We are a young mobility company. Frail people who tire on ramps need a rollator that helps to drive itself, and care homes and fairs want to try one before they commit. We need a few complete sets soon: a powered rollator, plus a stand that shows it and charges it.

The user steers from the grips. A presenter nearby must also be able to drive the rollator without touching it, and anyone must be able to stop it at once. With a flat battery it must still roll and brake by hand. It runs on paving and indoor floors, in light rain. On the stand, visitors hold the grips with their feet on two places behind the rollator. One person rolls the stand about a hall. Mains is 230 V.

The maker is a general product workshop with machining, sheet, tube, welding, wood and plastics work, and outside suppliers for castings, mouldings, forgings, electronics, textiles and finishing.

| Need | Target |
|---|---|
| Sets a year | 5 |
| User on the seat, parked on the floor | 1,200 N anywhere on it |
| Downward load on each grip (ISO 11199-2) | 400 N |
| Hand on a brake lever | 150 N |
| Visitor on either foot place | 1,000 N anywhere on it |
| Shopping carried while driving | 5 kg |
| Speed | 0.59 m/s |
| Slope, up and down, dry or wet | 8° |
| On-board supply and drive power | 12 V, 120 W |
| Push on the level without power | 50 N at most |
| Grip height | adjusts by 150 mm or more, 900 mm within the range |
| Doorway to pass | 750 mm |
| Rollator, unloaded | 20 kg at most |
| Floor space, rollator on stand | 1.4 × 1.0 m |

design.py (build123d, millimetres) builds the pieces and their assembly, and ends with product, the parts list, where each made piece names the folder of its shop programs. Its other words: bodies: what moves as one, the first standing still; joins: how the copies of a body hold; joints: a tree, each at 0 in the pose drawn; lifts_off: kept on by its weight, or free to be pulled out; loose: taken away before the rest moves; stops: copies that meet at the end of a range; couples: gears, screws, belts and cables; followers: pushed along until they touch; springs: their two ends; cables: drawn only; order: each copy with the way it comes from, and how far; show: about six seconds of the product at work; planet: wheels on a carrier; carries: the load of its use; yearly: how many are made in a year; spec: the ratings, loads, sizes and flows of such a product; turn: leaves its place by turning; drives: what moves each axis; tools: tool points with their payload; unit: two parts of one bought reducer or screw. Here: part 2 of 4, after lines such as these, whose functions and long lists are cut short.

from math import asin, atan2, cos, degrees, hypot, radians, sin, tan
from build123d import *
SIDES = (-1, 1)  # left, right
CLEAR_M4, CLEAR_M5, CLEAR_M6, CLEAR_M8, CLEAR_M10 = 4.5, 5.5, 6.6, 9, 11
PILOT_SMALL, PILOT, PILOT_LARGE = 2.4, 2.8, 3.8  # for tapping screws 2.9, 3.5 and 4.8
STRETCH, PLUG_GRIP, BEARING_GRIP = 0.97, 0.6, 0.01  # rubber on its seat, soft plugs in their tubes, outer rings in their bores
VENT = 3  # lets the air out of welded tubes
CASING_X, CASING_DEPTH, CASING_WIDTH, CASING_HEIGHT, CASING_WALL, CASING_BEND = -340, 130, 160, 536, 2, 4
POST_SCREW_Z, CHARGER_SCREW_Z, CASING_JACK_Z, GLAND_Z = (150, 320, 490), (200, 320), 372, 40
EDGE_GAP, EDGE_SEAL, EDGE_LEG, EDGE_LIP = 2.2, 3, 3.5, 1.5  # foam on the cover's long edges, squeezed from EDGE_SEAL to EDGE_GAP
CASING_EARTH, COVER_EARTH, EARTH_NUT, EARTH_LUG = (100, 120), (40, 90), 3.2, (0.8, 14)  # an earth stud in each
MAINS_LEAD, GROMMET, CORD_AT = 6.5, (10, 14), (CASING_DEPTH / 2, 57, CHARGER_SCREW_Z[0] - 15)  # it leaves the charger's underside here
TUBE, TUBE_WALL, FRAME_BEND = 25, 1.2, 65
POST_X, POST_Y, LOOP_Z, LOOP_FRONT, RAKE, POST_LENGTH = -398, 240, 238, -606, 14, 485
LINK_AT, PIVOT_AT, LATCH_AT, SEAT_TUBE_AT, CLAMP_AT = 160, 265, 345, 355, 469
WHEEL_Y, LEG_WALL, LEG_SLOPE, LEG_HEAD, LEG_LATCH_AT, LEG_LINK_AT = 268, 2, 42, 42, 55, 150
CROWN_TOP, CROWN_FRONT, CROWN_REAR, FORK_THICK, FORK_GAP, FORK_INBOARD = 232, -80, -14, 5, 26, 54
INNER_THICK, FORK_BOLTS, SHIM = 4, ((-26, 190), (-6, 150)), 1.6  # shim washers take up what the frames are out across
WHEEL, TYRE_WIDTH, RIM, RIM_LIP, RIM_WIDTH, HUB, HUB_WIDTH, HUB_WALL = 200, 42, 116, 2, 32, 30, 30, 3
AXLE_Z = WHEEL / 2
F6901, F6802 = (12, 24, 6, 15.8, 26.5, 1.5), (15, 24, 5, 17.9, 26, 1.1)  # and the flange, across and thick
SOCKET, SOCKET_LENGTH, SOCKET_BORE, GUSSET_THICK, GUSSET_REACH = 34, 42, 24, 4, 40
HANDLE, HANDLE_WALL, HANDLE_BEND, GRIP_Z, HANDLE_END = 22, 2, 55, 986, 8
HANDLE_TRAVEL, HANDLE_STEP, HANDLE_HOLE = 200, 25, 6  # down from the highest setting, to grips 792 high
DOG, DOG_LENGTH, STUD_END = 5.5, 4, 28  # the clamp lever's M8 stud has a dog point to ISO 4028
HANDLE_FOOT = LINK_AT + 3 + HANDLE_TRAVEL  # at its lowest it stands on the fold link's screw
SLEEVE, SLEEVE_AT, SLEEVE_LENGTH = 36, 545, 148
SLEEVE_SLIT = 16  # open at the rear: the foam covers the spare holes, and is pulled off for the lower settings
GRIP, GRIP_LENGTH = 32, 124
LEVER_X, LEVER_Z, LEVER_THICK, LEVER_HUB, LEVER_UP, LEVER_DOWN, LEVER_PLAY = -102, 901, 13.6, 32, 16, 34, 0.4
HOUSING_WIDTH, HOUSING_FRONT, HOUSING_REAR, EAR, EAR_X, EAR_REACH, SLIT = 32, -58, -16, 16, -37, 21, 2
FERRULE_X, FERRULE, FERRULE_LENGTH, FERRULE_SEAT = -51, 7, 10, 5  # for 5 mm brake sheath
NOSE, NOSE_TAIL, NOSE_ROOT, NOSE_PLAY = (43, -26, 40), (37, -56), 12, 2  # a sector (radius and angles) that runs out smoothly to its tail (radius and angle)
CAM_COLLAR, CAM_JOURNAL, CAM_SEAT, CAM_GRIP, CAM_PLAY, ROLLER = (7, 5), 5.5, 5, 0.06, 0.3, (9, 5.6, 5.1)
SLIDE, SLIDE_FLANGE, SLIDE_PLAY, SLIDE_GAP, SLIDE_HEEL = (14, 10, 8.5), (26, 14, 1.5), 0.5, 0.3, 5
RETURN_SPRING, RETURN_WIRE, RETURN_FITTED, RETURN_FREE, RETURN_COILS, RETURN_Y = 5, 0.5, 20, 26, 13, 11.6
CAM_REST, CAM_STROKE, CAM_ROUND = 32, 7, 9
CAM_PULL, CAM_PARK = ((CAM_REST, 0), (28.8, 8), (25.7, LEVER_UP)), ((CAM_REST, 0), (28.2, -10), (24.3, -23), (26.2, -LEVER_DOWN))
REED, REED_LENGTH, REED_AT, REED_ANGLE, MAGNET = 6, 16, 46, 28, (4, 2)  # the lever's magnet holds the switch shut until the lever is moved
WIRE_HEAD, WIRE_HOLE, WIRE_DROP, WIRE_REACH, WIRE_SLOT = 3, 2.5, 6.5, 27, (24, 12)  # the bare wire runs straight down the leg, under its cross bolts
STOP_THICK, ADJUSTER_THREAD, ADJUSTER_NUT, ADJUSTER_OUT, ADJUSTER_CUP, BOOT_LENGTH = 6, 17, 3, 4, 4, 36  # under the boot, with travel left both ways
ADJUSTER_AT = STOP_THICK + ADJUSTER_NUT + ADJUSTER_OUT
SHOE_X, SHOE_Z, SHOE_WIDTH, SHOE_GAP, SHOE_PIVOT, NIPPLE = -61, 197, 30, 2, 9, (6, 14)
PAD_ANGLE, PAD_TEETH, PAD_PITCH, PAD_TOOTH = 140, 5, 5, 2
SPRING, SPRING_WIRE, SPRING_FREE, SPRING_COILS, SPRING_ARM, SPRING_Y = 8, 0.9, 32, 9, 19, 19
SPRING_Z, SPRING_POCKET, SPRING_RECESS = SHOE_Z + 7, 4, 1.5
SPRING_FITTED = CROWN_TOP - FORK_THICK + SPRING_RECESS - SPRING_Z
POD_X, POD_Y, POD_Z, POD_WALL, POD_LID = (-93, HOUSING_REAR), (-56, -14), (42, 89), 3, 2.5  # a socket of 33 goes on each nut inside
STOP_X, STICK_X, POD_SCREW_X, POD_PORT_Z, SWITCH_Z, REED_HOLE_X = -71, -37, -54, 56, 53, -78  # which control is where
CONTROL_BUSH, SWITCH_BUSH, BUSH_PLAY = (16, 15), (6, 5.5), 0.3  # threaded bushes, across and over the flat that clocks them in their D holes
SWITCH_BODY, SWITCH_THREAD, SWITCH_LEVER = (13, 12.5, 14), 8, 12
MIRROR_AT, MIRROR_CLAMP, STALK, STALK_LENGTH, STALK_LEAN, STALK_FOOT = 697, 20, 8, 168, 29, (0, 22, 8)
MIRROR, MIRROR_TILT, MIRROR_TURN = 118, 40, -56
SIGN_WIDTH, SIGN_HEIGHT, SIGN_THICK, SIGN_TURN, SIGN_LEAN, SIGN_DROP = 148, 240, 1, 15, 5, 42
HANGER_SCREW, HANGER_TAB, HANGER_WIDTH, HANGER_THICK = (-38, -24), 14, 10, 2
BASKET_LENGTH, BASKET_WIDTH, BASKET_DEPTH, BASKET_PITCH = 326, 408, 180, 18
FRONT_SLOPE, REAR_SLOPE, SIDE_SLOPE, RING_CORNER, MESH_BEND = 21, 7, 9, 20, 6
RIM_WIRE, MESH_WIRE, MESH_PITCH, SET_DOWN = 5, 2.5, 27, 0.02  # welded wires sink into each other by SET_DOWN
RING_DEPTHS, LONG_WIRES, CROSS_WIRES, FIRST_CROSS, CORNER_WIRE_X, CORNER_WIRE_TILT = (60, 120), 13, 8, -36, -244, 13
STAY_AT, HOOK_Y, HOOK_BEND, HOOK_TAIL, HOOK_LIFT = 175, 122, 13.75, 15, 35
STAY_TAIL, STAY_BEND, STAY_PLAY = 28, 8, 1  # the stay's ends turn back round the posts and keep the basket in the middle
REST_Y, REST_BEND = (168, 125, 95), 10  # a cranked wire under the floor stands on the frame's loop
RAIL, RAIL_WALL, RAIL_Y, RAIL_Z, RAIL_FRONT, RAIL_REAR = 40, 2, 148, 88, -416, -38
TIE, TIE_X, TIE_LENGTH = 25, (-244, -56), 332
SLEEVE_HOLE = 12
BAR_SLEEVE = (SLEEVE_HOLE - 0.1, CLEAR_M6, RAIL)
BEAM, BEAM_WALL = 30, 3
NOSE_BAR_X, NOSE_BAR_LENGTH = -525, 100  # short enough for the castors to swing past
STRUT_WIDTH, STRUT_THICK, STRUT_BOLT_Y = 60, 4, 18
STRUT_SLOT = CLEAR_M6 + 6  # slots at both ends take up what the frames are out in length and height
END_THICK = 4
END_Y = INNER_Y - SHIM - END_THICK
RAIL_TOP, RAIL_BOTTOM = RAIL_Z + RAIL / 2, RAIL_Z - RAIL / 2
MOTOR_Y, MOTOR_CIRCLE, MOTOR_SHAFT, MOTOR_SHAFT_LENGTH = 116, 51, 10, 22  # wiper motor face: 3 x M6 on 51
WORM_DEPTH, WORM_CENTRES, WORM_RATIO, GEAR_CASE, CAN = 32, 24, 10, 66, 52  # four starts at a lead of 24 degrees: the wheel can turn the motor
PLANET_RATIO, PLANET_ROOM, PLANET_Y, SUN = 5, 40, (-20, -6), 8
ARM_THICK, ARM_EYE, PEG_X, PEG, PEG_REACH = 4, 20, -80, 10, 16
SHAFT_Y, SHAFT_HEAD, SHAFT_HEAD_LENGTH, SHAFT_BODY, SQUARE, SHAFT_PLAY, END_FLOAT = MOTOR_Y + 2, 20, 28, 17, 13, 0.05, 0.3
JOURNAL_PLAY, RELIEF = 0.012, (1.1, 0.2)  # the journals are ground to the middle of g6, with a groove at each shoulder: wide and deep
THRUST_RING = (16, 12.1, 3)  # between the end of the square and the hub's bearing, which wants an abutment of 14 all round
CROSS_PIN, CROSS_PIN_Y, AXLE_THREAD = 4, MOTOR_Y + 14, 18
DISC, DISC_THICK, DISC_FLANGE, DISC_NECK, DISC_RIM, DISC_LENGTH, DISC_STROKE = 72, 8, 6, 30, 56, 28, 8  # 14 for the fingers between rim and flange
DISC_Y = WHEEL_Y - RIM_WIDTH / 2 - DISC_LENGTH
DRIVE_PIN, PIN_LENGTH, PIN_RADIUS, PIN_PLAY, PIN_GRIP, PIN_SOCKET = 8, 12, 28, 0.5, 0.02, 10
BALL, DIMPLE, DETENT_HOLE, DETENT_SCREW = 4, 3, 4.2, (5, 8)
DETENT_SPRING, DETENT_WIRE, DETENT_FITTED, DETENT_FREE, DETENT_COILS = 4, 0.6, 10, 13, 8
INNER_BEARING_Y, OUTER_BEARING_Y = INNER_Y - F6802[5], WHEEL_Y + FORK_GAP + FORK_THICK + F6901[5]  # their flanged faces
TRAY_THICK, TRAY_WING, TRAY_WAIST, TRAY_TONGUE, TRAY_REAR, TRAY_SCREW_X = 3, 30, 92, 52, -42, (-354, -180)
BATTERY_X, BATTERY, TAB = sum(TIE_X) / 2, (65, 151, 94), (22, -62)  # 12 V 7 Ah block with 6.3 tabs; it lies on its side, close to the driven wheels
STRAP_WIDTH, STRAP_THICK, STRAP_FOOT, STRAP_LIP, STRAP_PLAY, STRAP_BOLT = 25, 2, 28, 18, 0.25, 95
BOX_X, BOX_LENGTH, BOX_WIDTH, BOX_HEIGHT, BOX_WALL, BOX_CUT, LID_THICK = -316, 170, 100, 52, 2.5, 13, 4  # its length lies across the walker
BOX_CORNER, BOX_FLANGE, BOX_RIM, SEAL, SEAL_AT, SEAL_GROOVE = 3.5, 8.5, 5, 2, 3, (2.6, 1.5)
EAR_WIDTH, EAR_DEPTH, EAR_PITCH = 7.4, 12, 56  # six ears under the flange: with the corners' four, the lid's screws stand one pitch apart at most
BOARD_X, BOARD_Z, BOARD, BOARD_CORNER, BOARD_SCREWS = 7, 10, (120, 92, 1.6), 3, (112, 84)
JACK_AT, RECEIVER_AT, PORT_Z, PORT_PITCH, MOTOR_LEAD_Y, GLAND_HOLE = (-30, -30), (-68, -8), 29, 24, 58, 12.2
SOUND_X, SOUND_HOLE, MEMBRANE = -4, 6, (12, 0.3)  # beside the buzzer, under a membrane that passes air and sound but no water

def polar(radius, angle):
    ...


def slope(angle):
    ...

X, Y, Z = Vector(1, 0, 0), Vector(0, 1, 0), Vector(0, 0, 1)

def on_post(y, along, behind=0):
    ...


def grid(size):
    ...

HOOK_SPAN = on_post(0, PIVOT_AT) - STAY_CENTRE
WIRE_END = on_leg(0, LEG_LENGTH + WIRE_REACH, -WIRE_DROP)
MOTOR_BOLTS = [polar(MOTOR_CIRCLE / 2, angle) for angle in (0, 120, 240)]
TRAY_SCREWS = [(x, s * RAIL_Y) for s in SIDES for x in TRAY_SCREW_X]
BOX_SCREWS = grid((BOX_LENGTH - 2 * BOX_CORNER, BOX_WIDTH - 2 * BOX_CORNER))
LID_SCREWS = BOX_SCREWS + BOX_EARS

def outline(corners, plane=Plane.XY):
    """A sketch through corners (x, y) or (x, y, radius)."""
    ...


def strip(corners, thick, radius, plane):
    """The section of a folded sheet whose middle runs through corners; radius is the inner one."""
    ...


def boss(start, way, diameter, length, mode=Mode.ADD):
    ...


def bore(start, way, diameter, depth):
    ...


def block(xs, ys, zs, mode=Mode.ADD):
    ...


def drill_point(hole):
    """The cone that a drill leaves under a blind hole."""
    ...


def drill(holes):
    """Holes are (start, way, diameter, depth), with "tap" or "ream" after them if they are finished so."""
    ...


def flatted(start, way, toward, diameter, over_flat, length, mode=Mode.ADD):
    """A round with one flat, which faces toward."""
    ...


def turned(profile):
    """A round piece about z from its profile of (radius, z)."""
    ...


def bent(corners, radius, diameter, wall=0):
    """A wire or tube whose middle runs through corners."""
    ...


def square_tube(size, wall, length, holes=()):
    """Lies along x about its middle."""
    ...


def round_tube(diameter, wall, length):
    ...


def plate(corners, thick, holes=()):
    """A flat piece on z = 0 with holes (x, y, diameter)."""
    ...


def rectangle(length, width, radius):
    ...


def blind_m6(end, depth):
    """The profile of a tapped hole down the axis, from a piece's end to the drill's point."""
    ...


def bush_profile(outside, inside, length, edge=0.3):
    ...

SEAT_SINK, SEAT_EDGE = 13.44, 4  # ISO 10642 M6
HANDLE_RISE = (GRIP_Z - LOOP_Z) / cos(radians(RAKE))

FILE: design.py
HANDLE_CORNERS = [Vector(0, 0, HANDLE_FOOT), Vector(0, 0, HANDLE_RISE),
                  Vector(0, 0, HANDLE_RISE) + X.rotate(Axis.Y, -RAKE) * (HANDLE_END - on_post(0, HANDLE_RISE).X)]


HANDLE_HOLES = [((0, HANDLE / 2, CLAMP_AT + rise), -Y, HANDLE_HOLE, HANDLE) for rise in range(0, HANDLE_TRAVEL + 1, HANDLE_STEP)]


def make_handle_tube():
    with BuildPart() as piece:
        add(bent(HANDLE_CORNERS, HANDLE_BEND, HANDLE, HANDLE_WALL))
        drill(HANDLE_HOLES)
    return piece.part


def nose_point(radius, angle):
    """A point ahead of the lever's pivot; the angle counts upward from straight ahead."""
    return polar(radius, 180 - angle)


def sector(radius, low, high, plane):
    with BuildSketch(plane) as sketch:
        with BuildLine():
            ThreePointArc(*(nose_point(radius, angle) for angle in (low, (low + high) / 2, high)))
            Polyline(nose_point(radius, high), (0, 0), nose_point(radius, low))
        make_face()
    return sketch.sketch


def nose(plane, play=0, up=0, down=0):
    """The lever's nose; with its play and the lever's turns, the room that it sweeps."""
    radius, low, high = NOSE[0] + play, NOSE[1] - up, NOSE[2] + down
    tail = nose_point(NOSE_TAIL[0] + play, NOSE_TAIL[1] - up)
    with BuildSketch(plane) as sketch:
        with BuildLine():
            rim = ThreePointArc(*(nose_point(radius, angle) for angle in (high, (low + high) / 2, low)))
            TangentArc(rim @ 1, tail, tangent=rim % 1)
            Polyline(tail, (0, 0), rim @ 0)
        make_face()
    return sketch.sketch


REED_WAY = (-X).rotate(Axis.Y, REED_ANGLE)
NOSE_WAY = (nose_point(*NOSE_TAIL)[1] - 0.6, nose_point(*NOSE[::2])[1] + 0.6)  # the nose goes in from the rear, between its two stops


def make_brake_housing():
    """Its origin is the lever's pivot; the ends of the nose's room stop the lever."""
    tube, half, room = GRIP_Z - LEVER_Z, HOUSING_WIDTH / 2, LEVER_THICK / 2 + LEVER_PLAY
    side = [(HOUSING_FRONT, tube), (HOUSING_FRONT, 71), (-68, 66, 4), (-52, 22, 30), (-51, -22, 16), (-32, -42, 14), (0, -39, 20),
            (20, -18, 20), (22, 24, 24), (HOUSING_REAR, 70, 12), (HOUSING_REAR, tube)]
    with BuildPart() as piece:
        extrude(outline(side, Plane.XZ), half, both=True)
        cheeks = piece.edges().group_by(Axis.Y)[0] + piece.edges().group_by(Axis.Y)[-1]
        fillet([edge for edge in cheeks if edge.center().Z < tube - 1], 3)
        boss((HOUSING_FRONT, 0, tube), X, HOUSING_WIDTH + 1, HOUSING_REAR - HOUSING_FRONT)
        boss((FERRULE_X - FERRULE_SEAT, 0, 0), X, 2 * FERRULE, 2 * FERRULE_SEAT)
        with BuildSketch(Plane.XZ):
            with Locations((EAR_X, tube + EAR_REACH - 6)):
                RectangleRounded(14, 24, 5)
        extrude(amount=EAR / 2, both=True)
        bore((2 * HOUSING_FRONT, 0, tube), X, HANDLE + 0.1, -4 * HOUSING_FRONT)
        block((HOUSING_FRONT, HOUSING_REAR), (-SLIT / 2, SLIT / 2), (tube, 2 * tube), Mode.SUBTRACT)
        block((-1, 50), (-room, room), (-45, 62), Mode.SUBTRACT)
        block((-12, 0), (-room, room), NOSE_WAY, Mode.SUBTRACT)
        extrude(nose(Plane.XZ, NOSE_PLAY, LEVER_UP, LEVER_DOWN), room, both=True, mode=Mode.SUBTRACT)
        with BuildSketch(Plane.XZ):
            with Locations((SLIDE_HEEL - CAM_REST + (CAM_STROKE - SLIDE[0]) / 2, 0)):
                Rectangle(SLIDE[0] + CAM_STROKE + 2 * SLIDE_PLAY, SLIDE[1] + SLIDE_PLAY)
            Circle(2.6)
            with Locations((EAR_X, tube + EAR_REACH)):
                Circle(CLEAR_M4 / 2)
        extrude(amount=half, both=True, mode=Mode.SUBTRACT)
        bore((HANGER_SCREW[0], half, HANGER_SCREW[1]), -Y, PILOT_SMALL, half - room - 0.5)
        drill([((FERRULE_X, 0, 0), -X, FERRULE + 0.2, FERRULE_SEAT), ((FERRULE_X, 0, 0), X, WIRE_HOLE, FERRULE_LENGTH), (REED_WAY * REED_AT, REED_WAY, REED + 0.2, 2 * REED_LENGTH)])
        drill([((SLIDE_HEEL - CAM_REST, s * RETURN_Y, 0), X, RETURN_SPRING + 0.6, RETURN_FITTED) for s in SIDES])
    return piece.part


POD_MIDDLE, POD = (sum(POD_X) / 2, sum(POD_Y) / 2), (POD_X[1] - POD_X[0], POD_Y[1] - POD_Y[0])
POD_SCREWS = [(POD_SCREW_X, POD_MIDDLE[1] + s * (POD[1] / 2 - POD_WALL - 3)) for s in SIDES]


def pod_section(inset, z):
    with BuildSketch(Plane.XY.offset(z)) as section:
        with Locations(POD_MIDDLE):
            RectangleRounded(POD[0] - 2 * inset, POD[1] - 2 * inset, 5 - inset)
    return section.sketch


def make_control_housing():
    """The right brake housing, with a pod under the thumb for stick, stop button and main switch; it opens downward, so rain stays out."""
    (bottom, top), y = POD_Z, POD_MIDDLE[1]
    with BuildPart() as pod:
        extrude(pod_section(0, bottom), top - bottom)
        fillet(pod.edges().group_by(Axis.Z)[-1], 2)
    with BuildPart() as piece:
        add(make_brake_housing())
        add(pod.part)
        extrude(pod_section(POD_WALL, bottom), top - bottom - POD_WALL, mode=Mode.SUBTRACT)
        for at in POD_SCREWS:
            boss((*at, bottom + POD_LID), Z, 6.6, 12)
            bore((*at, bottom + POD_LID), Z, PILOT_SMALL, 12)
        for x in (STOP_X, STICK_X):
            flatted((x, y, top), -Z, X, *(size + BUSH_PLAY for size in CONTROL_BUSH), POD_WALL, Mode.SUBTRACT)
        flatted((POD_X[1], y, SWITCH_Z), -X, Z, *(size + BUSH_PLAY for size in SWITCH_BUSH), POD_WALL, Mode.SUBTRACT)
        bore((POD_X[0], y, POD_PORT_Z), X, GLAND_HOLE, POD_WALL)
        bore((REED_HOLE_X, POD_Y[1], POD_PORT_Z), -Y, 3, POD_WALL)
    return piece.part


def make_pod_lid():
    with BuildPart() as piece:
        extrude(pod_section(POD_WALL + 0.3, 0), POD_LID)
        chamfer(piece.edges().group_by(Axis.Z)[-1], 0.5)
        drill([((*at, 0), Z, 3.2, POD_LID) for at in POD_SCREWS])
    return piece.part


MAGNET_AT = NOSE[0] - MAGNET[1] - 0.2


def cam_track(way):
    with BuildLine() as track:
        FilletPolyline([nose_point(*point) for point in way], radius=CAM_ROUND)
    return track.wire()


def make_brake_lever():
    """A loop with a cam track in its nose, which draws the rollers of the cam pin back when it is pulled up or pushed down."""
    loop = [(4, 14), (16, 33, 10), (84, 27, 200), (156, 8, 8), (156, -10, 14), (94, -33, 60), (20, -19, 40), (4, -15)]
    window = [(24, 24, 8), (82, 19, 190), (148, 2, 3), (148, -5, 6), (93, -26, 50), (24, -11, 8)]
    inmost = CAM_REST - CAM_STROKE - 0.5
    with BuildPart() as piece:
        extrude(outline(loop, Plane.XZ), LEVER_THICK / 2, both=True)
        extrude(outline(window, Plane.XZ), LEVER_THICK / 2, both=True, mode=Mode.SUBTRACT)
        chamfer(piece.edges().group_by(Axis.Y)[0] + piece.edges().group_by(Axis.Y)[-1], 2)
        with BuildSketch(Plane.XZ) as head:
            add(nose(Plane.XY))
            Circle(LEVER_HUB / 2)
            fillet([corner for corner in head.vertices().sort_by_distance((0, 0, 0)) if corner.X < 0][:2], NOSE_ROOT)
        extrude(amount=LEVER_THICK / 2, both=True)
        with BuildSketch(Plane.XZ):
            for way in (CAM_PULL, CAM_PARK):
                SlotArc(cam_track(way), ROLLER[0] + 0.1)
            SlotArc(Edge.make_three_point_arc(*(nose_point(inmost, angle) for angle in (-LEVER_DOWN - 1, 0, LEVER_UP + 1))), ROLLER[0] + CAM_PLAY)
            Circle(2.7)
        extrude(amount=LEVER_THICK, both=True, mode=Mode.SUBTRACT)
        with BuildSketch(Plane.XZ):  # slit for the wire
            add(sector(NOSE[0] + 1, -LEVER_DOWN - 4, LEVER_UP + 4, Plane.XY))
            Circle(CAM_REST - CAM_STROKE, mode=Mode.SUBTRACT)
        extrude(amount=WIRE_HOLE / 2, both=True, mode=Mode.SUBTRACT)
        bore((window[0][0] + 4, 0, 0), -X, WIRE_HEAD + 1, window[0][0] + CAM_REST)  # a new wire is threaded through here, with the pivot screw out
        bore(REED_WAY * MAGNET_AT, REED_WAY, MAGNET[0] + 0.2, 2 * MAGNET[1])
    return piece.part


CAM_PIN, CAM_PIN_R, CAM_PIN_END = CAM_COLLAR[0], (CAM_SEAT + CAM_GRIP) / 2, HOUSING_WIDTH / 2 + SLIDE_GAP + SLIDE_FLANGE[2]
CAM_SHOULDER = CAM_PIN_END - SLIDE_FLANGE[2] - SLIDE[2]
CAM_PIN_HALF = [(CAM_PIN / 2, CAM_COLLAR[1] / 2), (CAM_JOURNAL / 2, CAM_COLLAR[1] / 2), (CAM_JOURNAL / 2, CAM_SHOULDER), (CAM_PIN_R, CAM_SHOULDER),
                (CAM_PIN_R, CAM_PIN_END - 0.5), (CAM_PIN_R - 0.5, CAM_PIN_END), (0, CAM_PIN_END)]
CAM_PIN_HOLES = [((CAM_PIN / 2, 0, 0), -X, 1.8, CAM_PIN), ((CAM_PIN / 2, 0, 0), -X, WIRE_HEAD + 0.2, CAM_PIN / 2)]
SLIDE_HOLES = [((0, 0, SLIDE_FLANGE[2]), -Z, CAM_SEAT, SLIDE_FLANGE[2] + SLIDE[2], "ream")]


def make_cam_slide():
    """Carries one end of the cam pin along a slot in the housing's cheek."""
    with BuildPart() as piece:
        extrude(outline([(x + SLIDE_HEEL - SLIDE[0] / 2, y, r) for x, y, r in rectangle(*SLIDE[:2], 0.5)]), -SLIDE[2])
        chamfer(piece.edges().group_by(Axis.Z)[0], 0.4)
        extrude(outline(rectangle(*SLIDE_FLANGE[:2], 3)), SLIDE_FLANGE[2])
        drill(SLIDE_HOLES)
    return piece.part


def make_return_spring():
    return round_tube(RETURN_SPRING, RETURN_WIRE, RETURN_FITTED)


def make_cam_pin():
    with BuildPart() as piece:
        revolve(outline([(r, -z) for r, z in reversed(CAM_PIN_HALF)] + CAM_PIN_HALF, Plane.XZ), Axis.Z)
        drill(CAM_PIN_HOLES)
        drill_point(CAM_PIN_HOLES[1])  # the wire's head seats in it
    return piece.part


def make_cam_roller():
    return turned(bush_profile(*ROLLER))


def make_brake_shoe():
    """A rocker on its pivot: the wire lifts the arm, the toothed pad swings square onto the tyre, the heel stops it on the crown."""
    heel, eye = CROWN_TOP - FORK_THICK - SHOE_Z, Vector(WIRE_END.X - SHOE_X, WIRE_END.Z - SHOE_Z)
    outward, along = Vector(polar(1, PAD_ANGLE)), Vector(polar(1, PAD_ANGLE - 90))
    pad = outward * (WHEEL / 2 + SHOE_GAP) - Vector(SHOE_X, SHOE_Z - AXLE_Z)
    teeth = [pad + along * PAD_PITCH * (n - PAD_TEETH) / 2 + outward * PAD_TOOTH * (1 - n % 2) for n in range(2 * PAD_TEETH + 1)]
    toe, seat = teeth[0] + outward * 6, SPRING_Z - SHOE_Z
    side = [(-13, heel), (-17, -10, 10), (toe.X, toe.Y, 2), *[(point.X, point.Y) for point in teeth], (5, -9, 6), (eye.X + 2, eye.Y - 5), (eye.X - 2, eye.Y + 5), (2, 9, 6), (-6, heel)]
    with BuildPart() as piece:
        extrude(outline(side, Plane.XZ), SHOE_WIDTH / 2, both=True)
        boss((eye.X, -SHOE_WIDTH / 2, eye.Y), Y, NIPPLE[0] + 7, SHOE_WIDTH)
        boss((0, 0.4 - FORK_GAP, 0), Y, 17, 2 * FORK_GAP - 0.8)
        block((0, SPRING_ARM + 6), (0.4 - FORK_GAP, FORK_GAP - 0.4), (seat - 3, seat + SPRING_POCKET))
        drill([((0, -FORK_GAP, 0), Y, SHOE_PIVOT + 0.6, 2 * FORK_GAP), ((eye.X, -SHOE_WIDTH / 2, eye.Y), Y, NIPPLE[0] + 0.3, SHOE_WIDTH)])
        drill([((SPRING_ARM, s * SPRING_Y, seat), Z, SPRING + 0.8, SPRING_POCKET) for s in SIDES])
        block((eye.X - 14, eye.X + 8), (-WIRE_HOLE / 2, WIRE_HOLE / 2), (eye.Y - 8, heel), Mode.SUBTRACT)
    return piece.part


SHOE_PIVOT_PROFILE = [(3.3, -FORK_INBOARD), (5.5, -FORK_INBOARD), (6, 0.5 - FORK_INBOARD), (6, -FORK_GAP), (SHOE_PIVOT / 2, -FORK_GAP), (SHOE_PIVOT / 2, FORK_GAP - 0.4),
                      (SHOE_PIVOT / 2 - 0.4, FORK_GAP), (3.3, FORK_GAP)]


def make_shoe_pivot():
    return turned(SHOE_PIVOT_PROFILE)


def make_shoe_spring():
    return round_tube(SPRING, SPRING_WIRE, SPRING_FITTED)


STALK_WAY = Z.rotate(Axis.Y, -STALK_LEAN)


def make_mirror_clamp():
    foot = Vector(STALK_FOOT)
    with BuildPart() as piece:
        boss((0, 0, 0), Z, HANDLE + 9, MIRROR_CLAMP)
        block((-EAR / 2, EAR / 2), (-EAR_REACH - 6, 0), (0, MIRROR_CLAMP))
        block((-7, 5), (0, foot.Y), (3, MIRROR_CLAMP))
        boss(foot - STALK_WAY * 3, STALK_WAY, STALK + 8, 25)
        bore((0, 0, 0), Z, HANDLE + 0.1, 2 * MIRROR_CLAMP)
        block((-SLIT / 2, SLIT / 2), (-2 * EAR_REACH, 0), (0, MIRROR_CLAMP), Mode.SUBTRACT)
        bore((-EAR, -EAR_REACH, MIRROR_CLAMP / 2), X, CLEAR_M4, 2 * EAR)
        bore(foot, STALK_WAY, STALK + 0.2, 30)
    return piece.part


def make_sign():
    return plate(rectangle(SIGN_WIDTH, SIGN_HEIGHT, 3), SIGN_THICK)


SIGN_SEAT = Pos(0, -SIGN_DROP) * Rot(0, SIGN_TURN, 0) * Rot(SIGN_LEAN, 0, 0)


def make_sign_hanger():
    """An eye, a twisted strap and a tab for the sign; y points up."""
    with BuildPart() as piece:
        with BuildSketch():
            SlotOverall(HANGER_WIDTH + 2, HANGER_WIDTH, rotation=90)
            Rectangle(HANGER_WIDTH, HANGER_TAB, align=(Align.CENTER, Align.MAX))
            Circle(1.6, mode=Mode.SUBTRACT)
        extrude(amount=HANGER_THICK)
        with BuildSketch(Plane.XZ.offset(HANGER_TAB), Plane(SIGN_SEAT * Rot(90, 0, 0))):
            Rectangle(HANGER_WIDTH, HANGER_THICK, align=(Align.CENTER, Align.MIN))
        loft()
        with Locations(SIGN_SEAT):
            Box(HANGER_WIDTH, HANGER_TAB, HANGER_THICK, align=(Align.CENTER, Align.MAX, Align.MIN))
    return piece.part


# ---------------------------------------------------------------- basket

def walls(depth, outside=0):
    """Rear x, front x and half width of the basket at a depth, a distance outside its upright wires."""
    inset = lambda angle: depth * slope(angle) - outside / cos(radians(angle))
    return -inset(REAR_SLOPE), inset(FRONT_SLOPE) - BASKET_LENGTH, BASKET_WIDTH / 2 - inset(SIDE_SLOPE)


def ring_corners(depth, wire):
    rear, front, half = walls(depth, (wire + MESH_WIRE) / 2 - SET_DOWN)
    butt = MESH_PITCH / 2
    return [(rear, butt + 0.25, 0), (rear, half, 0), (front, half, 0), (front, -half, 0), (rear, -half, 0), (rear, butt - 0.25, 0)]


def long_wire_corners():
    floor = BASKET_DEPTH - MESH_WIRE + SET_DOWN
    return [(walls(depth)[end], 0, -depth) for depth, end in ((-2, 0), (floor, 0), (floor, 1), (-2, 1))]


def cross_wire_corners(tilt):
    """From the middle of its bottom; tilt lengthens its sides for a lean toward the front."""
    rise = (BASKET_DEPTH + 2) / cos(radians(tilt))
    top, bottom = walls(-2)[2], walls(BASKET_DEPTH)[2]
    return [(0, -top, rise), (0, -bottom, 0), (0, bottom, 0), (0, top, rise)]


def make_basket_rim():
    return bent(ring_corners(0, RIM_WIRE), RING_CORNER, RIM_WIRE)


def make_upper_ring():
    return bent(ring_corners(RING_DEPTHS[0], MESH_WIRE), RING_CORNER, MESH_WIRE)


def make_lower_ring():
    return bent(ring_corners(RING_DEPTHS[1], MESH_WIRE), RING_CORNER, MESH_WIRE)


def make_long_wire():
    return bent(long_wire_corners(), MESH_BEND, MESH_WIRE)


def make_cross_wire():
    return bent(cross_wire_corners(0), MESH_BEND, MESH_WIRE)


def make_corner_wire():
    return bent(cross_wire_corners(CORNER_WIRE_TILT), MESH_BEND, MESH_WIRE)


STAY_HALF = POST_Y + (TUBE + RIM_WIRE) / 2 + STAY_PLAY
STAY_CORNERS = [(STAY_TAIL, -STAY_HALF, 0), (0, -STAY_HALF, 0), (0, STAY_HALF, 0), (STAY_TAIL, STAY_HALF, 0)]


def make_basket_stay():
    return bent(STAY_CORNERS, STAY_BEND, RIM_WIRE)


def rest_corners():
    tube = (BASKET.inverse() * WALKER * Pos(LOOP_FRONT, 0, LOOP_Z)).position
    top, bottom = MESH_WIRE - BASKET_DEPTH - (MESH_WIRE + RIM_WIRE) / 2, tube.Z + (TUBE + RIM_WIRE) / 2
    half = list(zip(REST_Y, (top, top, bottom)))
    return [(tube.X, -y, z) for y, z in half] + [(tube.X, y, z) for y, z in reversed(half)]


def make_basket_rest():
    return bent(rest_corners(), REST_BEND, RIM_WIRE)


HOOK_SHANK = round(HOOK_SPAN.length) + 10


def make_basket_hook():
    with BuildPart() as piece:
        with BuildLine(Plane.XZ) as path:
            Line((-HOOK_BEND, -HOOK_SHANK), (-HOOK_BEND, 0))
            ThreePointArc((-HOOK_BEND, 0), (0, HOOK_BEND), (HOOK_BEND, 0))
            Line((HOOK_BEND, 0), (HOOK_BEND, -HOOK_TAIL))
        with BuildSketch(Plane((-HOOK_BEND, 0, -HOOK_SHANK))):
            Circle(RIM_WIRE / 2)
        sweep(path=path.wire())
    return piece.part


# ---------------------------------------------------------------- subframe and drives

RAIL_X = (RAIL_FRONT + RAIL_REAR) / 2
SPINE_FRONT = NOSE_BAR_X + RAIL / 2
BAR_VENT = [((0, 0, -RAIL / 2), Z, VENT, 5)]
SUB_RAIL = (RAIL, RAIL_WALL, RAIL_REAR - RAIL_FRONT,
            [((PEG_X - RAIL_X, RAIL / 2, 0), -Y, SLEEVE_HOLE, RAIL), *[((x - RAIL_X, 0, -RAIL / 2), Z, PILOT_LARGE, 5) for x in TRAY_SCREW_X]])
FRONT_BAR = (RAIL, RAIL_WALL, 2 * RAIL_Y - RAIL, BAR_VENT)
SPINE = (RAIL, RAIL_WALL, RAIL_FRONT - SPINE_FRONT, BAR_VENT)
NOSE_BAR = (RAIL, RAIL_WALL, NOSE_BAR_LENGTH, [((s * STRUT_BOLT_Y, 0, RAIL / 2), -Z, SLEEVE_HOLE, RAIL) for s in SIDES])
SUB_TIE = (TIE, RAIL_WALL, TIE_LENGTH, [])


def make_rail():
    return square_tube(*SUB_RAIL)


def make_bar_sleeve():
    return turned(bush_profile(*BAR_SLEEVE))


PEG_PROFILE = [(PEG / 2 - 1, PEG_REACH), (PEG / 2, PEG_REACH - 1), (PEG / 2, 0), (BAR_SLEEVE[0] / 2, 0), (BAR_SLEEVE[0] / 2, -RAIL)]


def make_torque_peg():
    """Welded through a rail; z = 0 is the rail's inner face."""
    return turned([(0, PEG_REACH), *PEG_PROFILE, (0, -RAIL)])


def make_front_bar():
    return square_tube(*FRONT_BAR)


def make_spine():
    return square_tube(*SPINE)


def make_nose_bar():
    return square_tube(*NOSE_BAR)


def make_tie():
    return square_tube(*SUB_TIE)


def make_rear_beam():
    with BuildPart() as piece:
        angle = [(0, 0), (BEAM, 0), (BEAM, BEAM_WALL), (BEAM_WALL, BEAM_WALL), (BEAM_WALL, BEAM), (0, BEAM)]
        extrude(outline(angle, Plane.YZ), END_Y, both=True)
    return piece.part


STRUT_FOOT_Z, STRUT_HEAD_X = RAIL_TOP + STRUT_THICK / 2, LOOP_FRONT + (TUBE + STRUT_THICK) / 2


def make_nose_strut():
    middle = [(NOSE_BAR_X + RAIL / 2, STRUT_FOOT_Z), (NOSE_BAR_X - RAIL / 2 - 4, STRUT_FOOT_Z), (STRUT_HEAD_X, LOOP_Z - 26), (STRUT_HEAD_X, LOOP_Z + 14)]
    with BuildPart() as piece:
        extrude(strip(middle, STRUT_THICK, 5, Plane.XZ), STRUT_WIDTH / 2, both=True)
        for seat in (Plane((NOSE_BAR_X, 0, STRUT_FOOT_Z), x_dir=X, z_dir=Z), Plane((STRUT_HEAD_X, 0, LOOP_Z), x_dir=Z, z_dir=X)):
            with BuildSketch(seat):
                with GridLocations(0, 2 * STRUT_BOLT_Y, 1, 2):
                    SlotOverall(STRUT_SLOT, CLEAR_M6)
            extrude(amount=STRUT_THICK, both=True, mode=Mode.SUBTRACT)
    return piece.part


def make_end_plate():
    corners = [(-48, 103, 6), (-17, 103, 4), (7, 138, 20), (7, 160, 10), (-15, 201, 8), (-37, 201, 8), (-48, 150, 30)]
    return plate(corners, END_THICK, [(x, z, CLEAR_M6) for x, z in FORK_BOLTS])


def make_torque_arm():
    """Keeps a gearmotor from turning; the rubber bush in its eye leaves the motor free to follow its axle."""
    eye, edge = (PEG_X, RAIL_Z - AXLE_Z), GEAR_CASE / 2
    front, low, high = PEG_X - ARM_EYE / 2 - 8, eye[1] - ARM_EYE / 2 - 8, eye[1] + ARM_EYE / 2 + 8
    corners = [(front, low, 16), (-edge, -edge, 20), (edge + 4, -edge, 30), (edge + 4, edge, 30), (-edge, edge, 15), (-edge, high, 4), (front, high, 16)]
    return plate(corners, ARM_THICK, [(0, 0, SHAFT_HEAD + 3), (*eye, ARM_EYE), *[(x, y, CLEAR_M6) for x, y in MOTOR_BOLTS]])


# Places on a drive shaft count from its head
SHAFT_LENGTH, SHAFT_SHOULDER = OUTER_BEARING_Y - 0.5 - SHAFT_Y, INNER_BEARING_Y - END_FLOAT - SHAFT_Y
SHAFT_FLATS, FLAT = (DISC_Y - DISC_STROKE - SHAFT_Y, WHEEL_Y - HUB_WIDTH / 2 - THRUST_RING[2] - SHAFT_Y), (SQUARE - SHAFT_PLAY) / 2
SHAFT_BORE, SHAFT_PILOT, SHAFT_BORE_DEPTH, JOURNAL, INNER_JOURNAL = MOTOR_SHAFT + 0.03, MOTOR_SHAFT - 0.5, MOTOR_SHAFT_LENGTH, F6901[0] - JOURNAL_PLAY, F6802[0] - JOURNAL_PLAY
JOURNALS = [(INNER_JOURNAL, SHAFT_SHOULDER, SHAFT_FLATS[1]), (JOURNAL, SHAFT_FLATS[1], SHAFT_LENGTH)]  # diameter, shoulder, end
SHAFT_OUTSIDE = [(SHAFT_HEAD / 2 - 0.5, 0), (SHAFT_HEAD / 2, 0.5), (SHAFT_HEAD / 2, SHAFT_HEAD_LENGTH), (SHAFT_BODY / 2, SHAFT_HEAD_LENGTH + 2.5),
                 (SHAFT_BODY / 2, SHAFT_SHOULDER), (INNER_JOURNAL / 2, SHAFT_SHOULDER), (INNER_JOURNAL / 2, SHAFT_FLATS[1] - 0.2), (INNER_JOURNAL / 2 - 0.2, SHAFT_FLATS[1]),
                 (JOURNAL / 2, SHAFT_FLATS[1]), (JOURNAL / 2, SHAFT_LENGTH - 0.8), (JOURNAL / 2 - 0.8, SHAFT_LENGTH)]
SHAFT_INSIDE = [(0, SHAFT_BORE_DEPTH + SHAFT_PILOT / 2 / slope(59)), (SHAFT_PILOT / 2, SHAFT_BORE_DEPTH), (SHAFT_BORE / 2, SHAFT_BORE_DEPTH), (SHAFT_BORE / 2, 0.5),
                (SHAFT_BORE / 2 + 0.5, 0)]
DETENT_Y, BALL_R = DISC_Y + DISC_THICK / 2, FLAT + (BALL ** 2 - DIMPLE ** 2) ** 0.5 / 2
DIMPLES = [((FLAT, 0, DETENT_Y - shift - SHAFT_Y), -X, DIMPLE, 0.8) for shift in (0, DISC_STROKE)]  # coupled and free

SHAFT_HOLES = [((SHAFT_HEAD / 2, 0, CROSS_PIN_Y - SHAFT_Y), -X, CROSS_PIN, SHAFT_HEAD), *DIMPLES]


def make_drive_shaft():
    """The live axle: a head for the motor's shaft, a journal, a square for the disc, and a journal for wheel and outer bearing."""
    with BuildPart() as piece:
        revolve(outline([*SHAFT_INSIDE, *SHAFT_OUTSIDE, *blind_m6(SHAFT_LENGTH, AXLE_THREAD)], Plane.XZ), Axis.Z)
        for diameter, shoulder, _ in JOURNALS:
            with Locations((0, 0, shoulder)):
                add(round_tube(diameter + 2, 1 + RELIEF[1], RELIEF[0]), mode=Mode.SUBTRACT)
        with BuildSketch(Plane.XY.offset(SHAFT_FLATS[0])):
            Circle(SHAFT_HEAD / 2)
            Rectangle(2 * FLAT, 2 * FLAT, mode=Mode.SUBTRACT)
        extrude(amount=SHAFT_FLATS[1] - SHAFT_FLATS[0], mode=Mode.SUBTRACT)
        drill(SHAFT_HOLES)
        for dimple in DIMPLES:
            drill_point(dimple)
    return piece.part


DISC_BACK, PIN_PLACES = DISC_LENGTH - DISC_FLANGE, [polar(PIN_RADIUS, angle) for angle in (60, 180, 300)]
RECESS, RECESS_FLOOR = THRUST_RING[0] + 4, SHAFT_Y + SHAFT_FLATS[1] - DISC_Y - 0.5  # for the thrust ring
DISC_PROFILE = [(DISC_RIM / 2 - 1, 0), (DISC_RIM / 2, 1), (DISC_RIM / 2, DISC_THICK), (DISC_NECK / 2, DISC_THICK), (DISC_NECK / 2, DISC_BACK),
                (DISC / 2, DISC_BACK), (DISC / 2, DISC_LENGTH - 1), (DISC / 2 - 1, DISC_LENGTH)]
PIN_HOLES = [((x, y, DISC_LENGTH), -Z, DRIVE_PIN - PIN_GRIP, DISC_FLANGE, "ream") for x, y in PIN_PLACES]
DETENT_HOLES = [((DISC_RIM / 2, 0, DETENT_Y - DISC_Y), -X, DETENT_SCREW[0], DETENT_SCREW[1] + 2, "tap"), ((DISC_RIM / 2, 0, DETENT_Y - DISC_Y), -X, DETENT_HOLE, (DISC_RIM - SQUARE) / 2)]


def make_drive_disc():
    """A spool on the axle's square: drawn inward by its rim, it takes the motor's drag off the wheel for a long push; a sprung ball keeps it in either place."""
    with BuildPart() as piece:
        revolve(outline([(0, 0), *DISC_PROFILE, (0, DISC_LENGTH)], Plane.XZ), Axis.Z)
        bore((0, 0, RECESS_FLOOR), Z, RECESS, DISC_FLANGE)
        block((-SQUARE / 2, SQUARE / 2), (-SQUARE / 2, SQUARE / 2), (0, DISC_LENGTH), Mode.SUBTRACT)
        drill(PIN_HOLES + DETENT_HOLES)
    return piece.part


def make_detent_spring():
    return round_tube(DETENT_SPRING, DETENT_WIRE, DETENT_FITTED)


# ---------------------------------------------------------------- battery and controller

def make_tray():
    """Hangs under the rails by two pairs of wings; its tongue runs back between the motors."""
    wide, (front, rear), half = RAIL_Y + RAIL / 2 - 4, TRAY_SCREW_X, TRAY_WING / 2
    side = [(front - half, wide, 5), (front + half, wide, 5), (front + half, TRAY_WAIST, 15), (rear - half, TRAY_WAIST, 15), (rear - half, wide, 5),
            (rear + half, wide, 5), (rear + half, TRAY_TONGUE, 8), (TRAY_REAR, TRAY_TONGUE, 8)]
    holes = [*[(x, y, CLEAR_M5) for x, y in TRAY_SCREWS], *[(BATTERY_X + s * STRAP_BOLT, 0, CLEAR_M5) for s in SIDES], *[(BOX_X - y, x, 4) for x, y in BOX_SCREWS]]
    return plate([(x, -y, r) for x, y, r in side] + side[::-1], TRAY_THICK, holes)


def make_battery_strap():
    """A hat over the battery's length, with two lips over its sides."""
    wall, lip = ((size + STRAP_THICK) / 2 + STRAP_PLAY for size in BATTERY[1:])
    top, foot = BATTERY[0] + STRAP_THICK / 2, STRAP_THICK / 2
    half = [(wall + STRAP_FOOT, foot), (wall, foot), (wall, top)]
    with BuildPart() as piece:
        extrude(strip([(-y, z) for y, z in half] + half[::-1], STRAP_THICK, STRAP_THICK, Plane.YZ), STRAP_WIDTH / 2, both=True)
        extrude(strip([(-lip, top - STRAP_LIP), (-lip, top), (lip, top), (lip, top - STRAP_LIP)], STRAP_THICK, STRAP_THICK, Plane.XZ), STRAP_WIDTH / 2, both=True)
        drill([((0, s * STRAP_BOLT, 0), Z, CLEAR_M5, STRAP_THICK) for s in SIDES])
    return piece.part


BOARD_POSTS = [(BOARD_X + x, y) for x, y in grid(BOARD_SCREWS)]
BOX_TOP = rectangle(BOX_LENGTH + 2 * BOX_FLANGE, BOX_WIDTH + 2 * BOX_FLANGE, BOX_CORNER + BOX_FLANGE)
PORTS = {"left motor": (Vector(-MOTOR_LEAD_Y, -BOX_WIDTH / 2, PORT_Z), -Y), "right motor": (Vector(MOTOR_LEAD_Y, -BOX_WIDTH / 2, PORT_Z), -Y),
         "minus": (Vector(-BOX_LENGTH / 2, -PORT_PITCH, PORT_Z), -X), "plus": (Vector(-BOX_LENGTH / 2, 0, PORT_Z), -X),
         "left brake": (Vector(-BOX_LENGTH / 2, PORT_PITCH, PORT_Z), -X), "hand control": (Vector(BOX_LENGTH / 2, 0, PORT_Z), X)}  # on the outside, and the way out


def box_room(z, grow=0, width=0):
    """The inside of the control box, whose cut corners leave the screws outside the seal; plain, or as a band of that width along its grown outline."""
    with BuildSketch() as room:
        Rectangle(BOX_LENGTH - 2 * BOX_WALL, BOX_WIDTH - 2 * BOX_WALL)
        chamfer(room.vertices(), BOX_CUT)
        fillet(room.vertices(), 5)
    with BuildSketch(Plane.XY.offset(z)) as section:
        offset(room.sketch, grow + width / 2) if width else add(room.sketch)
        if width:
            offset(room.sketch, grow - width / 2, mode=Mode.SUBTRACT)
    return section.sketch


def make_control_box():
    with BuildPart() as piece:
        extrude(outline(rectangle(BOX_LENGTH, BOX_WIDTH, BOX_CORNER)), BOX_HEIGHT)
        extrude(outline(BOX_TOP, Plane.XY.offset(BOX_HEIGHT)), -BOX_RIM)
        with BuildSketch(Plane.XY.offset(BOX_HEIGHT)):
            for s in SIDES:
                with Locations((s * EAR_PITCH / 2, 0)):
                    SlotOverall(BOX_WIDTH + 2 * BOX_FLANGE, EAR_WIDTH, rotation=90)
            SlotOverall(BOX_LENGTH + 2 * BOX_FLANGE, EAR_WIDTH)
        extrude(amount=-EAR_DEPTH)
        extrude(box_room(BOX_WALL), BOX_HEIGHT, mode=Mode.SUBTRACT)
        extrude(box_room(BOX_HEIGHT, SEAL_AT, SEAL_GROOVE[0]), -SEAL_GROOVE[1], mode=Mode.SUBTRACT)
        drill([((x, y, 0), Z, PILOT, BOX_HEIGHT) for x, y in LID_SCREWS])
        for x, y in BOARD_POSTS:
            boss((x, y, 0), Z, 7, BOARD_Z)
            bore((x, y, BOARD_Z), -Z, PILOT_SMALL, BOARD_Z - 1.5)
        drill([(at, -way, GLAND_HOLE, BOX_WALL) for at, way in PORTS.values()])
        bore((SOUND_X, BOX_WIDTH / 2, PORT_Z), -Y, SOUND_HOLE, BOX_WALL)
    return piece.part


def make_control_lid():
    with BuildPart() as piece:
        extrude(outline(BOX_TOP), LID_THICK)
        chamfer(piece.edges().group_by(Axis.Z)[-1], 0.4)
        extrude(box_room(0, -1.6, 2.4), -5)  # a lip that finds the box and stiffens the lid
        chamfer(piece.edges().group_by(Axis.Z)[0], 0.5)
        drill([((*JACK_AT, 0), Z, 8.3, LID_THICK), *[((x, y, 0), Z, 4, LID_THICK) for x, y in LID_SCREWS]])
    return piece.part


def make_controller_board():
    return plate(rectangle(*BOARD[:2], BOARD_CORNER), BOARD[2], [(x, y, 3.2) for x, y in grid(BOARD_SCREWS)])


# ---------------------------------------------------------------- bought parts

HEXAGON = {4: 7, 5: 8, 6: 10, 8: 13, 10: 16, 12: 18, 16: 24}  # across flats


def hexagon(across_flats, z, height, mode=Mode.ADD):
    with BuildSketch(Plane.XY.offset(z)) as section:
        RegularPolygon(across_flats / 2, 6, major_radius=False)
    extrude(section.sketch, height, mode=mode)


def make_hex_bolt(d, length):
    with BuildPart() as piece:
        boss((0, 0, 0), -Z, d, length)
        hexagon(HEXAGON[d], 0, {6: 4, 8: 5.3, 10: 6.4, 12: 7.5}[d])
    return piece.part


def socket_screw(d, length, head, key):
    """head: its profile from the shank to the middle of its top."""
    with BuildPart() as piece:
        revolve(outline([(0, -length), (d / 2, -length), *head], Plane.XZ), Axis.Z)
        hexagon(key, head[-1][1], -d / 3, Mode.SUBTRACT)
    return piece.part


def make_cap_screw(d, length):
    r = {4: 3.5, 6: 5}[d]
    return socket_screw(d, length, [(d / 2, 0), (r, 0), (r, d, 0.4), (0, d)], d - 1)


def make_button_screw(d, length):
    r, high = 0.95 * d if d < 6 else 0.875 * d, 0.55 * d
    return socket_screw(d, length, [(d / 2, 0), (r, 0), (r, 0.15 * high), (0.85 * r, 0.55 * high), (0.45 * r, high), (0, high)], {4: 2.5, 5: 3, 6: 4}[d])


def make_countersunk_screw(d, length):
    return socket_screw(d, length, [(d / 2, (d - SEAT_SINK) / 2), (SEAT_SINK / 2, 0), (0, 0)], 4)


def make_tapping_screw(d, length):
    r, high = 0.95 * d, 0.83 * d
    with BuildPart() as piece:
        revolve(outline([(0, -length), (0.1 * d, -length), (d / 2, 0.8 * d - length), (d / 2, 0), (r, 0), (r, high, 0.5 * high), (0, high)], Plane.XZ), Axis.Z)
        for size in ((d, 0.2 * d), (0.2 * d, d)):
            with Locations((0, 0, high)):
                Box(*size, high, mode=Mode.SUBTRACT)
    return piece.part


def make_set_screw(d, length):
    return socket_screw(d, length, [(d / 2, 0), (0, 0)], d / 2)


def make_nut(d, height, collar=0):
    with BuildPart() as piece:
        hexagon(HEXAGON[d], 0, height)
        if collar:
            boss((0, 0, height), Z, 0.9 * HEXAGON[d], collar)
        bore((0, 0, 0), Z, d, height + collar)
    return piece.part


def make_lock_nut(d):
    return make_nut(d, *{4: (3.2, 1.8), 5: (4.7, 1.5), 6: (5.2, 1.8), 8: (6.8, 2.4), 12: (10.8, 3.6)}[d])


def make_pin(d, length, inside=0):
    edge = 0.1 * d
    return turned([(inside / 2, 0), (d / 2 - edge, 0), (d / 2, edge), (d / 2, length - edge), (d / 2 - edge, length), (inside / 2, length)])


def make_ball():
    with BuildPart() as piece:
        Sphere(BALL / 2)
    return piece.part


def make_inner_ring(bearing):
    return round_tube(bearing[3], (bearing[3] - bearing[0]) / 2, bearing[2])


def make_outer_ring(bearing):
    inside, outside, width = bearing[3] / 2 + 0.1, bearing[1] / 2, bearing[2]
    shield = outside - 2
    return turned([(inside, 0.3), (shield, 0.3), (shield, 0), (outside, 0), (outside, width), (shield, width), (shield, width - 0.3), (inside, width - 0.3)])


def make_flanged_ring(bearing):
    """The flange lies at z = 0."""
    with BuildPart() as piece:
        add(make_outer_ring(bearing))
        add(round_tube(bearing[4], 2, bearing[5]))
    return piece.part


def make_tyre():
    lip, half = STRETCH * (RIM / 2 + RIM_LIP), TYRE_WIDTH / 2
    upper = [(WHEEL / 2, half, half - 1), (lip + 10, half, 12), (lip, RIM_WIDTH / 2), (lip, RIM_WIDTH / 2 - RIM_LIP), (STRETCH * RIM / 2, RIM_WIDTH / 2 - RIM_LIP)]
    return turned(upper + [(r, -z, *radius) for r, z, *radius in reversed(upper)])


def make_grip():
    r, inside = GRIP / 2, STRETCH * HANDLE / 2
    ribs = [point for z in range(28, GRIP_LENGTH - 20, 20) for point in ((r, z - 4), (r - 1.5, z), (r, z + 4))]
    return turned([(inside, 0), (r + 1, 0), (r + 1, 4), (r - 1, 8), *ribs, (r, GRIP_LENGTH + 4, 5), (0, GRIP_LENGTH + 4), (0, GRIP_LENGTH), (inside, GRIP_LENGTH)])


def make_sleeve():
    with BuildPart() as piece:
        add(round_tube(SLEEVE, (SLEEVE - STRETCH * HANDLE) / 2, SLEEVE_LENGTH))
        block((0, SLEEVE), (-SLEEVE_SLIT / 2, SLEEVE_SLIT / 2), (0, SLEEVE_LENGTH), Mode.SUBTRACT)
    return piece.part


def make_clamp_lever():
    """z counts from the middle of the post: the dog point enters a hole of the handle, and the stud's shoulder presses the tube."""
    tip = HANDLE / 2 - DOG_LENGTH
    with BuildPart() as piece:
        revolve(outline([(0, tip), (DOG / 2 - 0.5, tip), (DOG / 2, tip + 0.5), (DOG / 2, HANDLE / 2), (4, HANDLE / 2), (4, STUD_END), (6.5, STUD_END),
                         (6.5, 36), (8.5, 38), (8.5, 64, 3), (0, 64)], Plane.XZ), Axis.Z)
        extrude(outline([(0, 48), (55, 60, 2), (55, 67, 2), (0, 61)], Plane.XZ), 5, both=True)
    return piece.part


def make_round_plug(diameter, wall):
    r, shank = diameter / 2, (diameter + PLUG_GRIP) / 2 - wall
    return turned([(0, -10), (shank - 1, -10), (shank, -8), (shank, 0), (r, 0), (r, 4, 3), (0, 4)])


def make_leg_boot():
    """Covers stop and adjuster; z = 0 is the end of the leg."""
    r, neck = STRETCH * TUBE / 2, ADJUSTER_AT + 1
    with BuildPart() as piece:
        for wall, mode in ((1.5, Mode.ADD), (0, Mode.SUBTRACT)):
            boss((0, 0, -8), Z, 2 * (r + wall), neck + 8, mode)
            with BuildSketch(Plane.XY.offset(neck)):
                Circle(r + wall)
            with BuildSketch(Plane((WIRE_DROP, 0, BOOT_LENGTH))):
                Circle(2.6 + wall)
            loft(mode=mode)
    return piece.part


def make_square_plug(size):
    inside = size - 2 * RAIL_WALL + PLUG_GRIP
    with BuildPart() as piece:
        extrude(outline(rectangle(size, size, 2.5)), 2)
        extrude(outline(rectangle(inside, inside, 2)), -10)
        extrude(outline(rectangle(inside - 4, inside - 4, 1)), -10, mode=Mode.SUBTRACT)
    return piece.part


def make_stem_cap():
    r = STRETCH * SOCKET / 2
    return turned([(r, -8), (r + 2, -8), (r + 2, 27, 14), (0, 27), (0, 25), (r - 1, 25, 11), (r - 1, 0), (r, 0)])


def make_cable_adjuster():
    return turned([(1.1, -ADJUSTER_THREAD), (3, -ADJUSTER_THREAD), (3, 0), (4, 0), (4, 12), (2.7, 12), (2.7, ADJUSTER_CUP), (1.1, ADJUSTER_CUP)])


def make_ferrule():
    return turned([(1, 0), (FERRULE / 2, 0), (FERRULE / 2, FERRULE_LENGTH), (2.6, FERRULE_LENGTH), (2.6, 1.5), (1, 1.5)])


def make_wire_nipple():
    """A barrel whose own set screw clamps the wire."""
    with BuildPart() as piece:
        Cylinder(NIPPLE[0] / 2, NIPPLE[1])
        bore((-NIPPLE[0], 0, 0), X, 1.8, 2 * NIPPLE[0])
        hexagon(2, NIPPLE[1] / 2, -2, Mode.SUBTRACT)
    return piece.part


def make_mirror_stalk():
    with BuildPart() as piece:
        boss((0, 0, 0), Z, STALK, STALK_LENGTH)
        with Locations((0, 0, STALK_LENGTH)):
            Sphere(7)
    return piece.part


def make_mirror_head():
    """Its origin is the middle of the stalk's ball."""
    r = MIRROR / 2
    with BuildPart() as piece:
        revolve(outline([(0, 1), (10, 1), (12, 7), (r - 14, 11, 40), (r, 17, 3), (r, 24, 1.5), (r - 4, 24), (r - 4, 20), (r - 8, 20), (r - 16, 15), (0, 11)], Plane.XZ), Axis.Z)
        Sphere(7.02, mode=Mode.SUBTRACT)
    return piece.part


def make_mirror_glass():
    return turned([(0, 20), (MIRROR / 2 - 4, 20), (MIRROR / 2 - 4, 22), (0, 22)])


def gear_case():
    """The origin lies in the mounting face, on the output shaft, which points along +y."""
    worm = Vector(0, -WORM_DEPTH, -WORM_CENTRES)
    with BuildPart() as piece:
        revolve(outline([(0, 0), (GEAR_CASE / 2, 0, 1), (GEAR_CASE / 2, -46), (GEAR_CASE / 2 - 4, -46), (GEAR_CASE / 2 - 8, -52, 4), (0, -52)]), Axis.Y)
        boss(worm + X * 30, -X, 22, 70)
        boss(worm - X * 36, -X, CAN, 9)
        block((-24, -6), (-62, -50), (-8, 2))  # socket for the motor lead
        drill([((0, -22, 0), -Y, 46, 20), ((0, 0, 0), -Y, MOTOR_SHAFT + 0.06, 48), *[((x, 0, z), -Y, 6, 14) for x, z in MOTOR_BOLTS]])
        bore((0, PLANET_Y[0], 0), Y, PLANET_ROOM, PLANET_Y[1] - PLANET_Y[0])
        drill([(worm + X * 26.2, -X, 8.06, 80), (worm + X * 16, -X, 11, 46), (worm - X * 39, -X, CAN - 6, 6)])
    return piece.part


def make_right_gear_case():
    return gear_case()


def make_left_gear_case():
    with BuildPart() as piece:
        add(gear_case())
        mirror(about=Plane.XZ, mode=Mode.REPLACE)
    return piece.part


def make_motor_can():
    """With its two ferrite magnets; z counts forward from the output shaft."""
    r = CAN / 2
    return turned([(r - 2, 45), (r, 45), (r, 140, 6), (11, 140), (11, 152, 3), (0, 152), (0, 148.2), (4.03, 148.2), (4.03, 137), (r - 2, 137), (r - 2, 125),
                   (18.5, 125), (18.5, 72), (r - 2, 72)])


def make_armature():
    """Worm, commutator, winding and lamination stack on one shaft."""
    return turned([(0, -26), (4, -26), (4, -14), (4.4, -14), (4.4, 14), (4, 14), (4, 48), (10, 48), (10, 61), (15, 64), (15, 75), (18, 75), (18, 122), (15, 122),
                   (13, 132), (4, 132), (4, 148), (0, 148)])


def make_worm_wheel():
    """With the sun of the planetary stage on its shaft."""
    r, pitch, (back, face) = MOTOR_SHAFT / 2, WORM_CENTRES - 4.7, PLANET_Y
    return turned([(0, -47.8), (r, -47.8), (r, -41.8), (9, -41.8), (9, -38), (pitch, -38), (pitch, -26), (9, -26), (9, -22.2), (r, -22.2),
                   (r, back), (SUN / 2, back), (SUN / 2, face - 4.2), (0, face - 4.2)])


def make_planet_carrier():
    """With the output shaft."""
    r, rim, sun, (back, face) = MOTOR_SHAFT / 2, PLANET_ROOM / 2 - 0.3, SUN / 2 + 0.1, PLANET_Y
    with BuildPart() as piece:
        revolve(outline([(0, face - 4), (sun, face - 4), (sun, back + 0.2), (rim, back + 0.2), (rim, face - 0.2), (r, face - 0.2),
                         (r, MOTOR_SHAFT_LENGTH - 0.5), (r - 0.5, MOTOR_SHAFT_LENGTH), (0, MOTOR_SHAFT_LENGTH)], Plane.XZ), Axis.Z)
        bore((r, 0, CROSS_PIN_Y - MOTOR_Y), -X, CROSS_PIN, MOTOR_SHAFT)
    return piece.part


def make_battery():
    with BuildPart() as piece:
        Box(*BATTERY, align=(Align.CENTER, Align.CENTER, Align.MIN))
        fillet(piece.edges(), 3)
        with Locations([(s * TAB[0], TAB[1], BATTERY[2] + 3) for s in SIDES]):
            Box(6.3, 0.8, 6)
    return piece.part


def make_housing(length, width, height, radius):
    """A plain rounded block that stands on z = 0."""
    with BuildPart() as piece:
        Box(length, width, height, align=(Align.CENTER, Align.CENTER, Align.MIN))
        fillet(piece.edges(), radius)
    return piece.part


def make_charger():
    with BuildPart() as piece:
        add(make_housing(150, 70, 42, 4))
        drill([((s * (CHARGER_SCREW_Z[1] - CHARGER_SCREW_Z[0]) / 2, 0, 0), Z, 4, 8) for s in SIDES])
        drill([((-75, 0, 21), X, GROMMET[0], 2), ((-73, 0, 21), X, GROMMET[1], 3)])
    return piece.part


def make_cord_grommet():
    """Moulded on the charger's mains lead; its groove sits in the charger's wall."""
    r, (neck, rim) = MAINS_LEAD / 2, (size / 2 for size in GROMMET)
    return turned([(r, -5), (rim, -5), (rim, -2), (neck, -2), (neck, 0), (rim, 0), (rim, 4), (r + 1.5, 16), (r, 16)])


def make_earth_lug():
    thick, reach = EARTH_LUG
    with BuildPart() as piece:
        boss((0, 0, 0), Z, 8, thick)
        block((0, reach / 2), (-2, 2), (0, thick))
        boss((reach / 2 - 1, 0, 2), X, 4.2, reach / 2 + 1)
        bore((0, 0, 0), Z, 4.3, thick)
    return piece.part


def make_edge_seal():
    """Its origin lies on the edge of the sheet, and y points away from it."""
    half = CASING_WALL / 2
    with BuildPart() as piece:
        block((-half - EDGE_LIP, half + EDGE_LIP), (-EDGE_LEG, EDGE_SEAL), (0, CASING_HEIGHT))
        block((-half, half), (-EDGE_LEG, 0), (0, CASING_HEIGHT), Mode.SUBTRACT)
    return piece.part


def panel_control(depth, head):
    """Its flange lies on z = 0; head is the profile above it."""
    diameter, over_flat = CONTROL_BUSH
    with BuildPart() as piece:
        add(turned([(0, 0), *head]))
        flatted((0, 0, 0), -Z, X, diameter, over_flat, 12)
        flatted((0, 0, 0), -Z, X, diameter - 1, over_flat - 0.5, depth)
    return piece.part


def make_stop_button():
    return panel_control(28, [(11, 0), (11, 4), (6, 4), (6, 10), (14, 10), (14, 18, 5), (0, 18)])


def make_thumb_stick():
    return panel_control(20, [(11, 0), (11, 3), (8, 4), (3, 10), (3, 14), (7, 15), (7, 19, 2), (0, 19)])


def make_main_switch():
    """Its body lies behind the wall, whose inside is z = 0."""
    end = SWITCH_THREAD + SWITCH_LEVER
    with BuildPart() as piece:
        Box(*SWITCH_BODY, align=(Align.CENTER, Align.CENTER, Align.MAX))
        flatted((0, 0, 0), Z, X, *SWITCH_BUSH, SWITCH_THREAD)
        add(turned([(0, SWITCH_THREAD), (1.5, SWITCH_THREAD), (2.4, end, 1.5), (0, end)]))
    return piece.part


def make_socket_cap():
    return turned([(4.5, 0), (7, 0), (7, 5, 1.5), (0, 5), (0, 2), (4.5, 2)])


def make_vent_membrane():
    with BuildPart() as piece:
        boss((0, 0, 0), Z, *MEMBRANE)
    return piece.part


def make_lid_seal():
    with BuildPart() as piece:
        extrude(box_room(0, SEAL_AT, SEAL), SEAL)
        fillet(piece.edges().group_by(Axis.Z)[0] + piece.edges().group_by(Axis.Z)[-1], 0.45 * SEAL)
    return piece.part


def make_jack():
    return turned([(0, -13), (3.25, -13), (3.25, -8), (4, -8), (4, 0), (5, 0), (5, 2), (2.8, 2), (2.8, -6), (1, -6), (1, 0), (0, 0)])


def make_gland():
    with BuildPart() as piece:
        revolve(outline([(3.5, -8), (6, -8), (6, 5.5), (8.4, 5.5), (8.4, 22, 4), (3.5, 22)], Plane.XZ), Axis.Z)
        hexagon(15, 0, 3.5)
        bore((0, 0, 0), Z, 7, 3.5)
    return piece.part
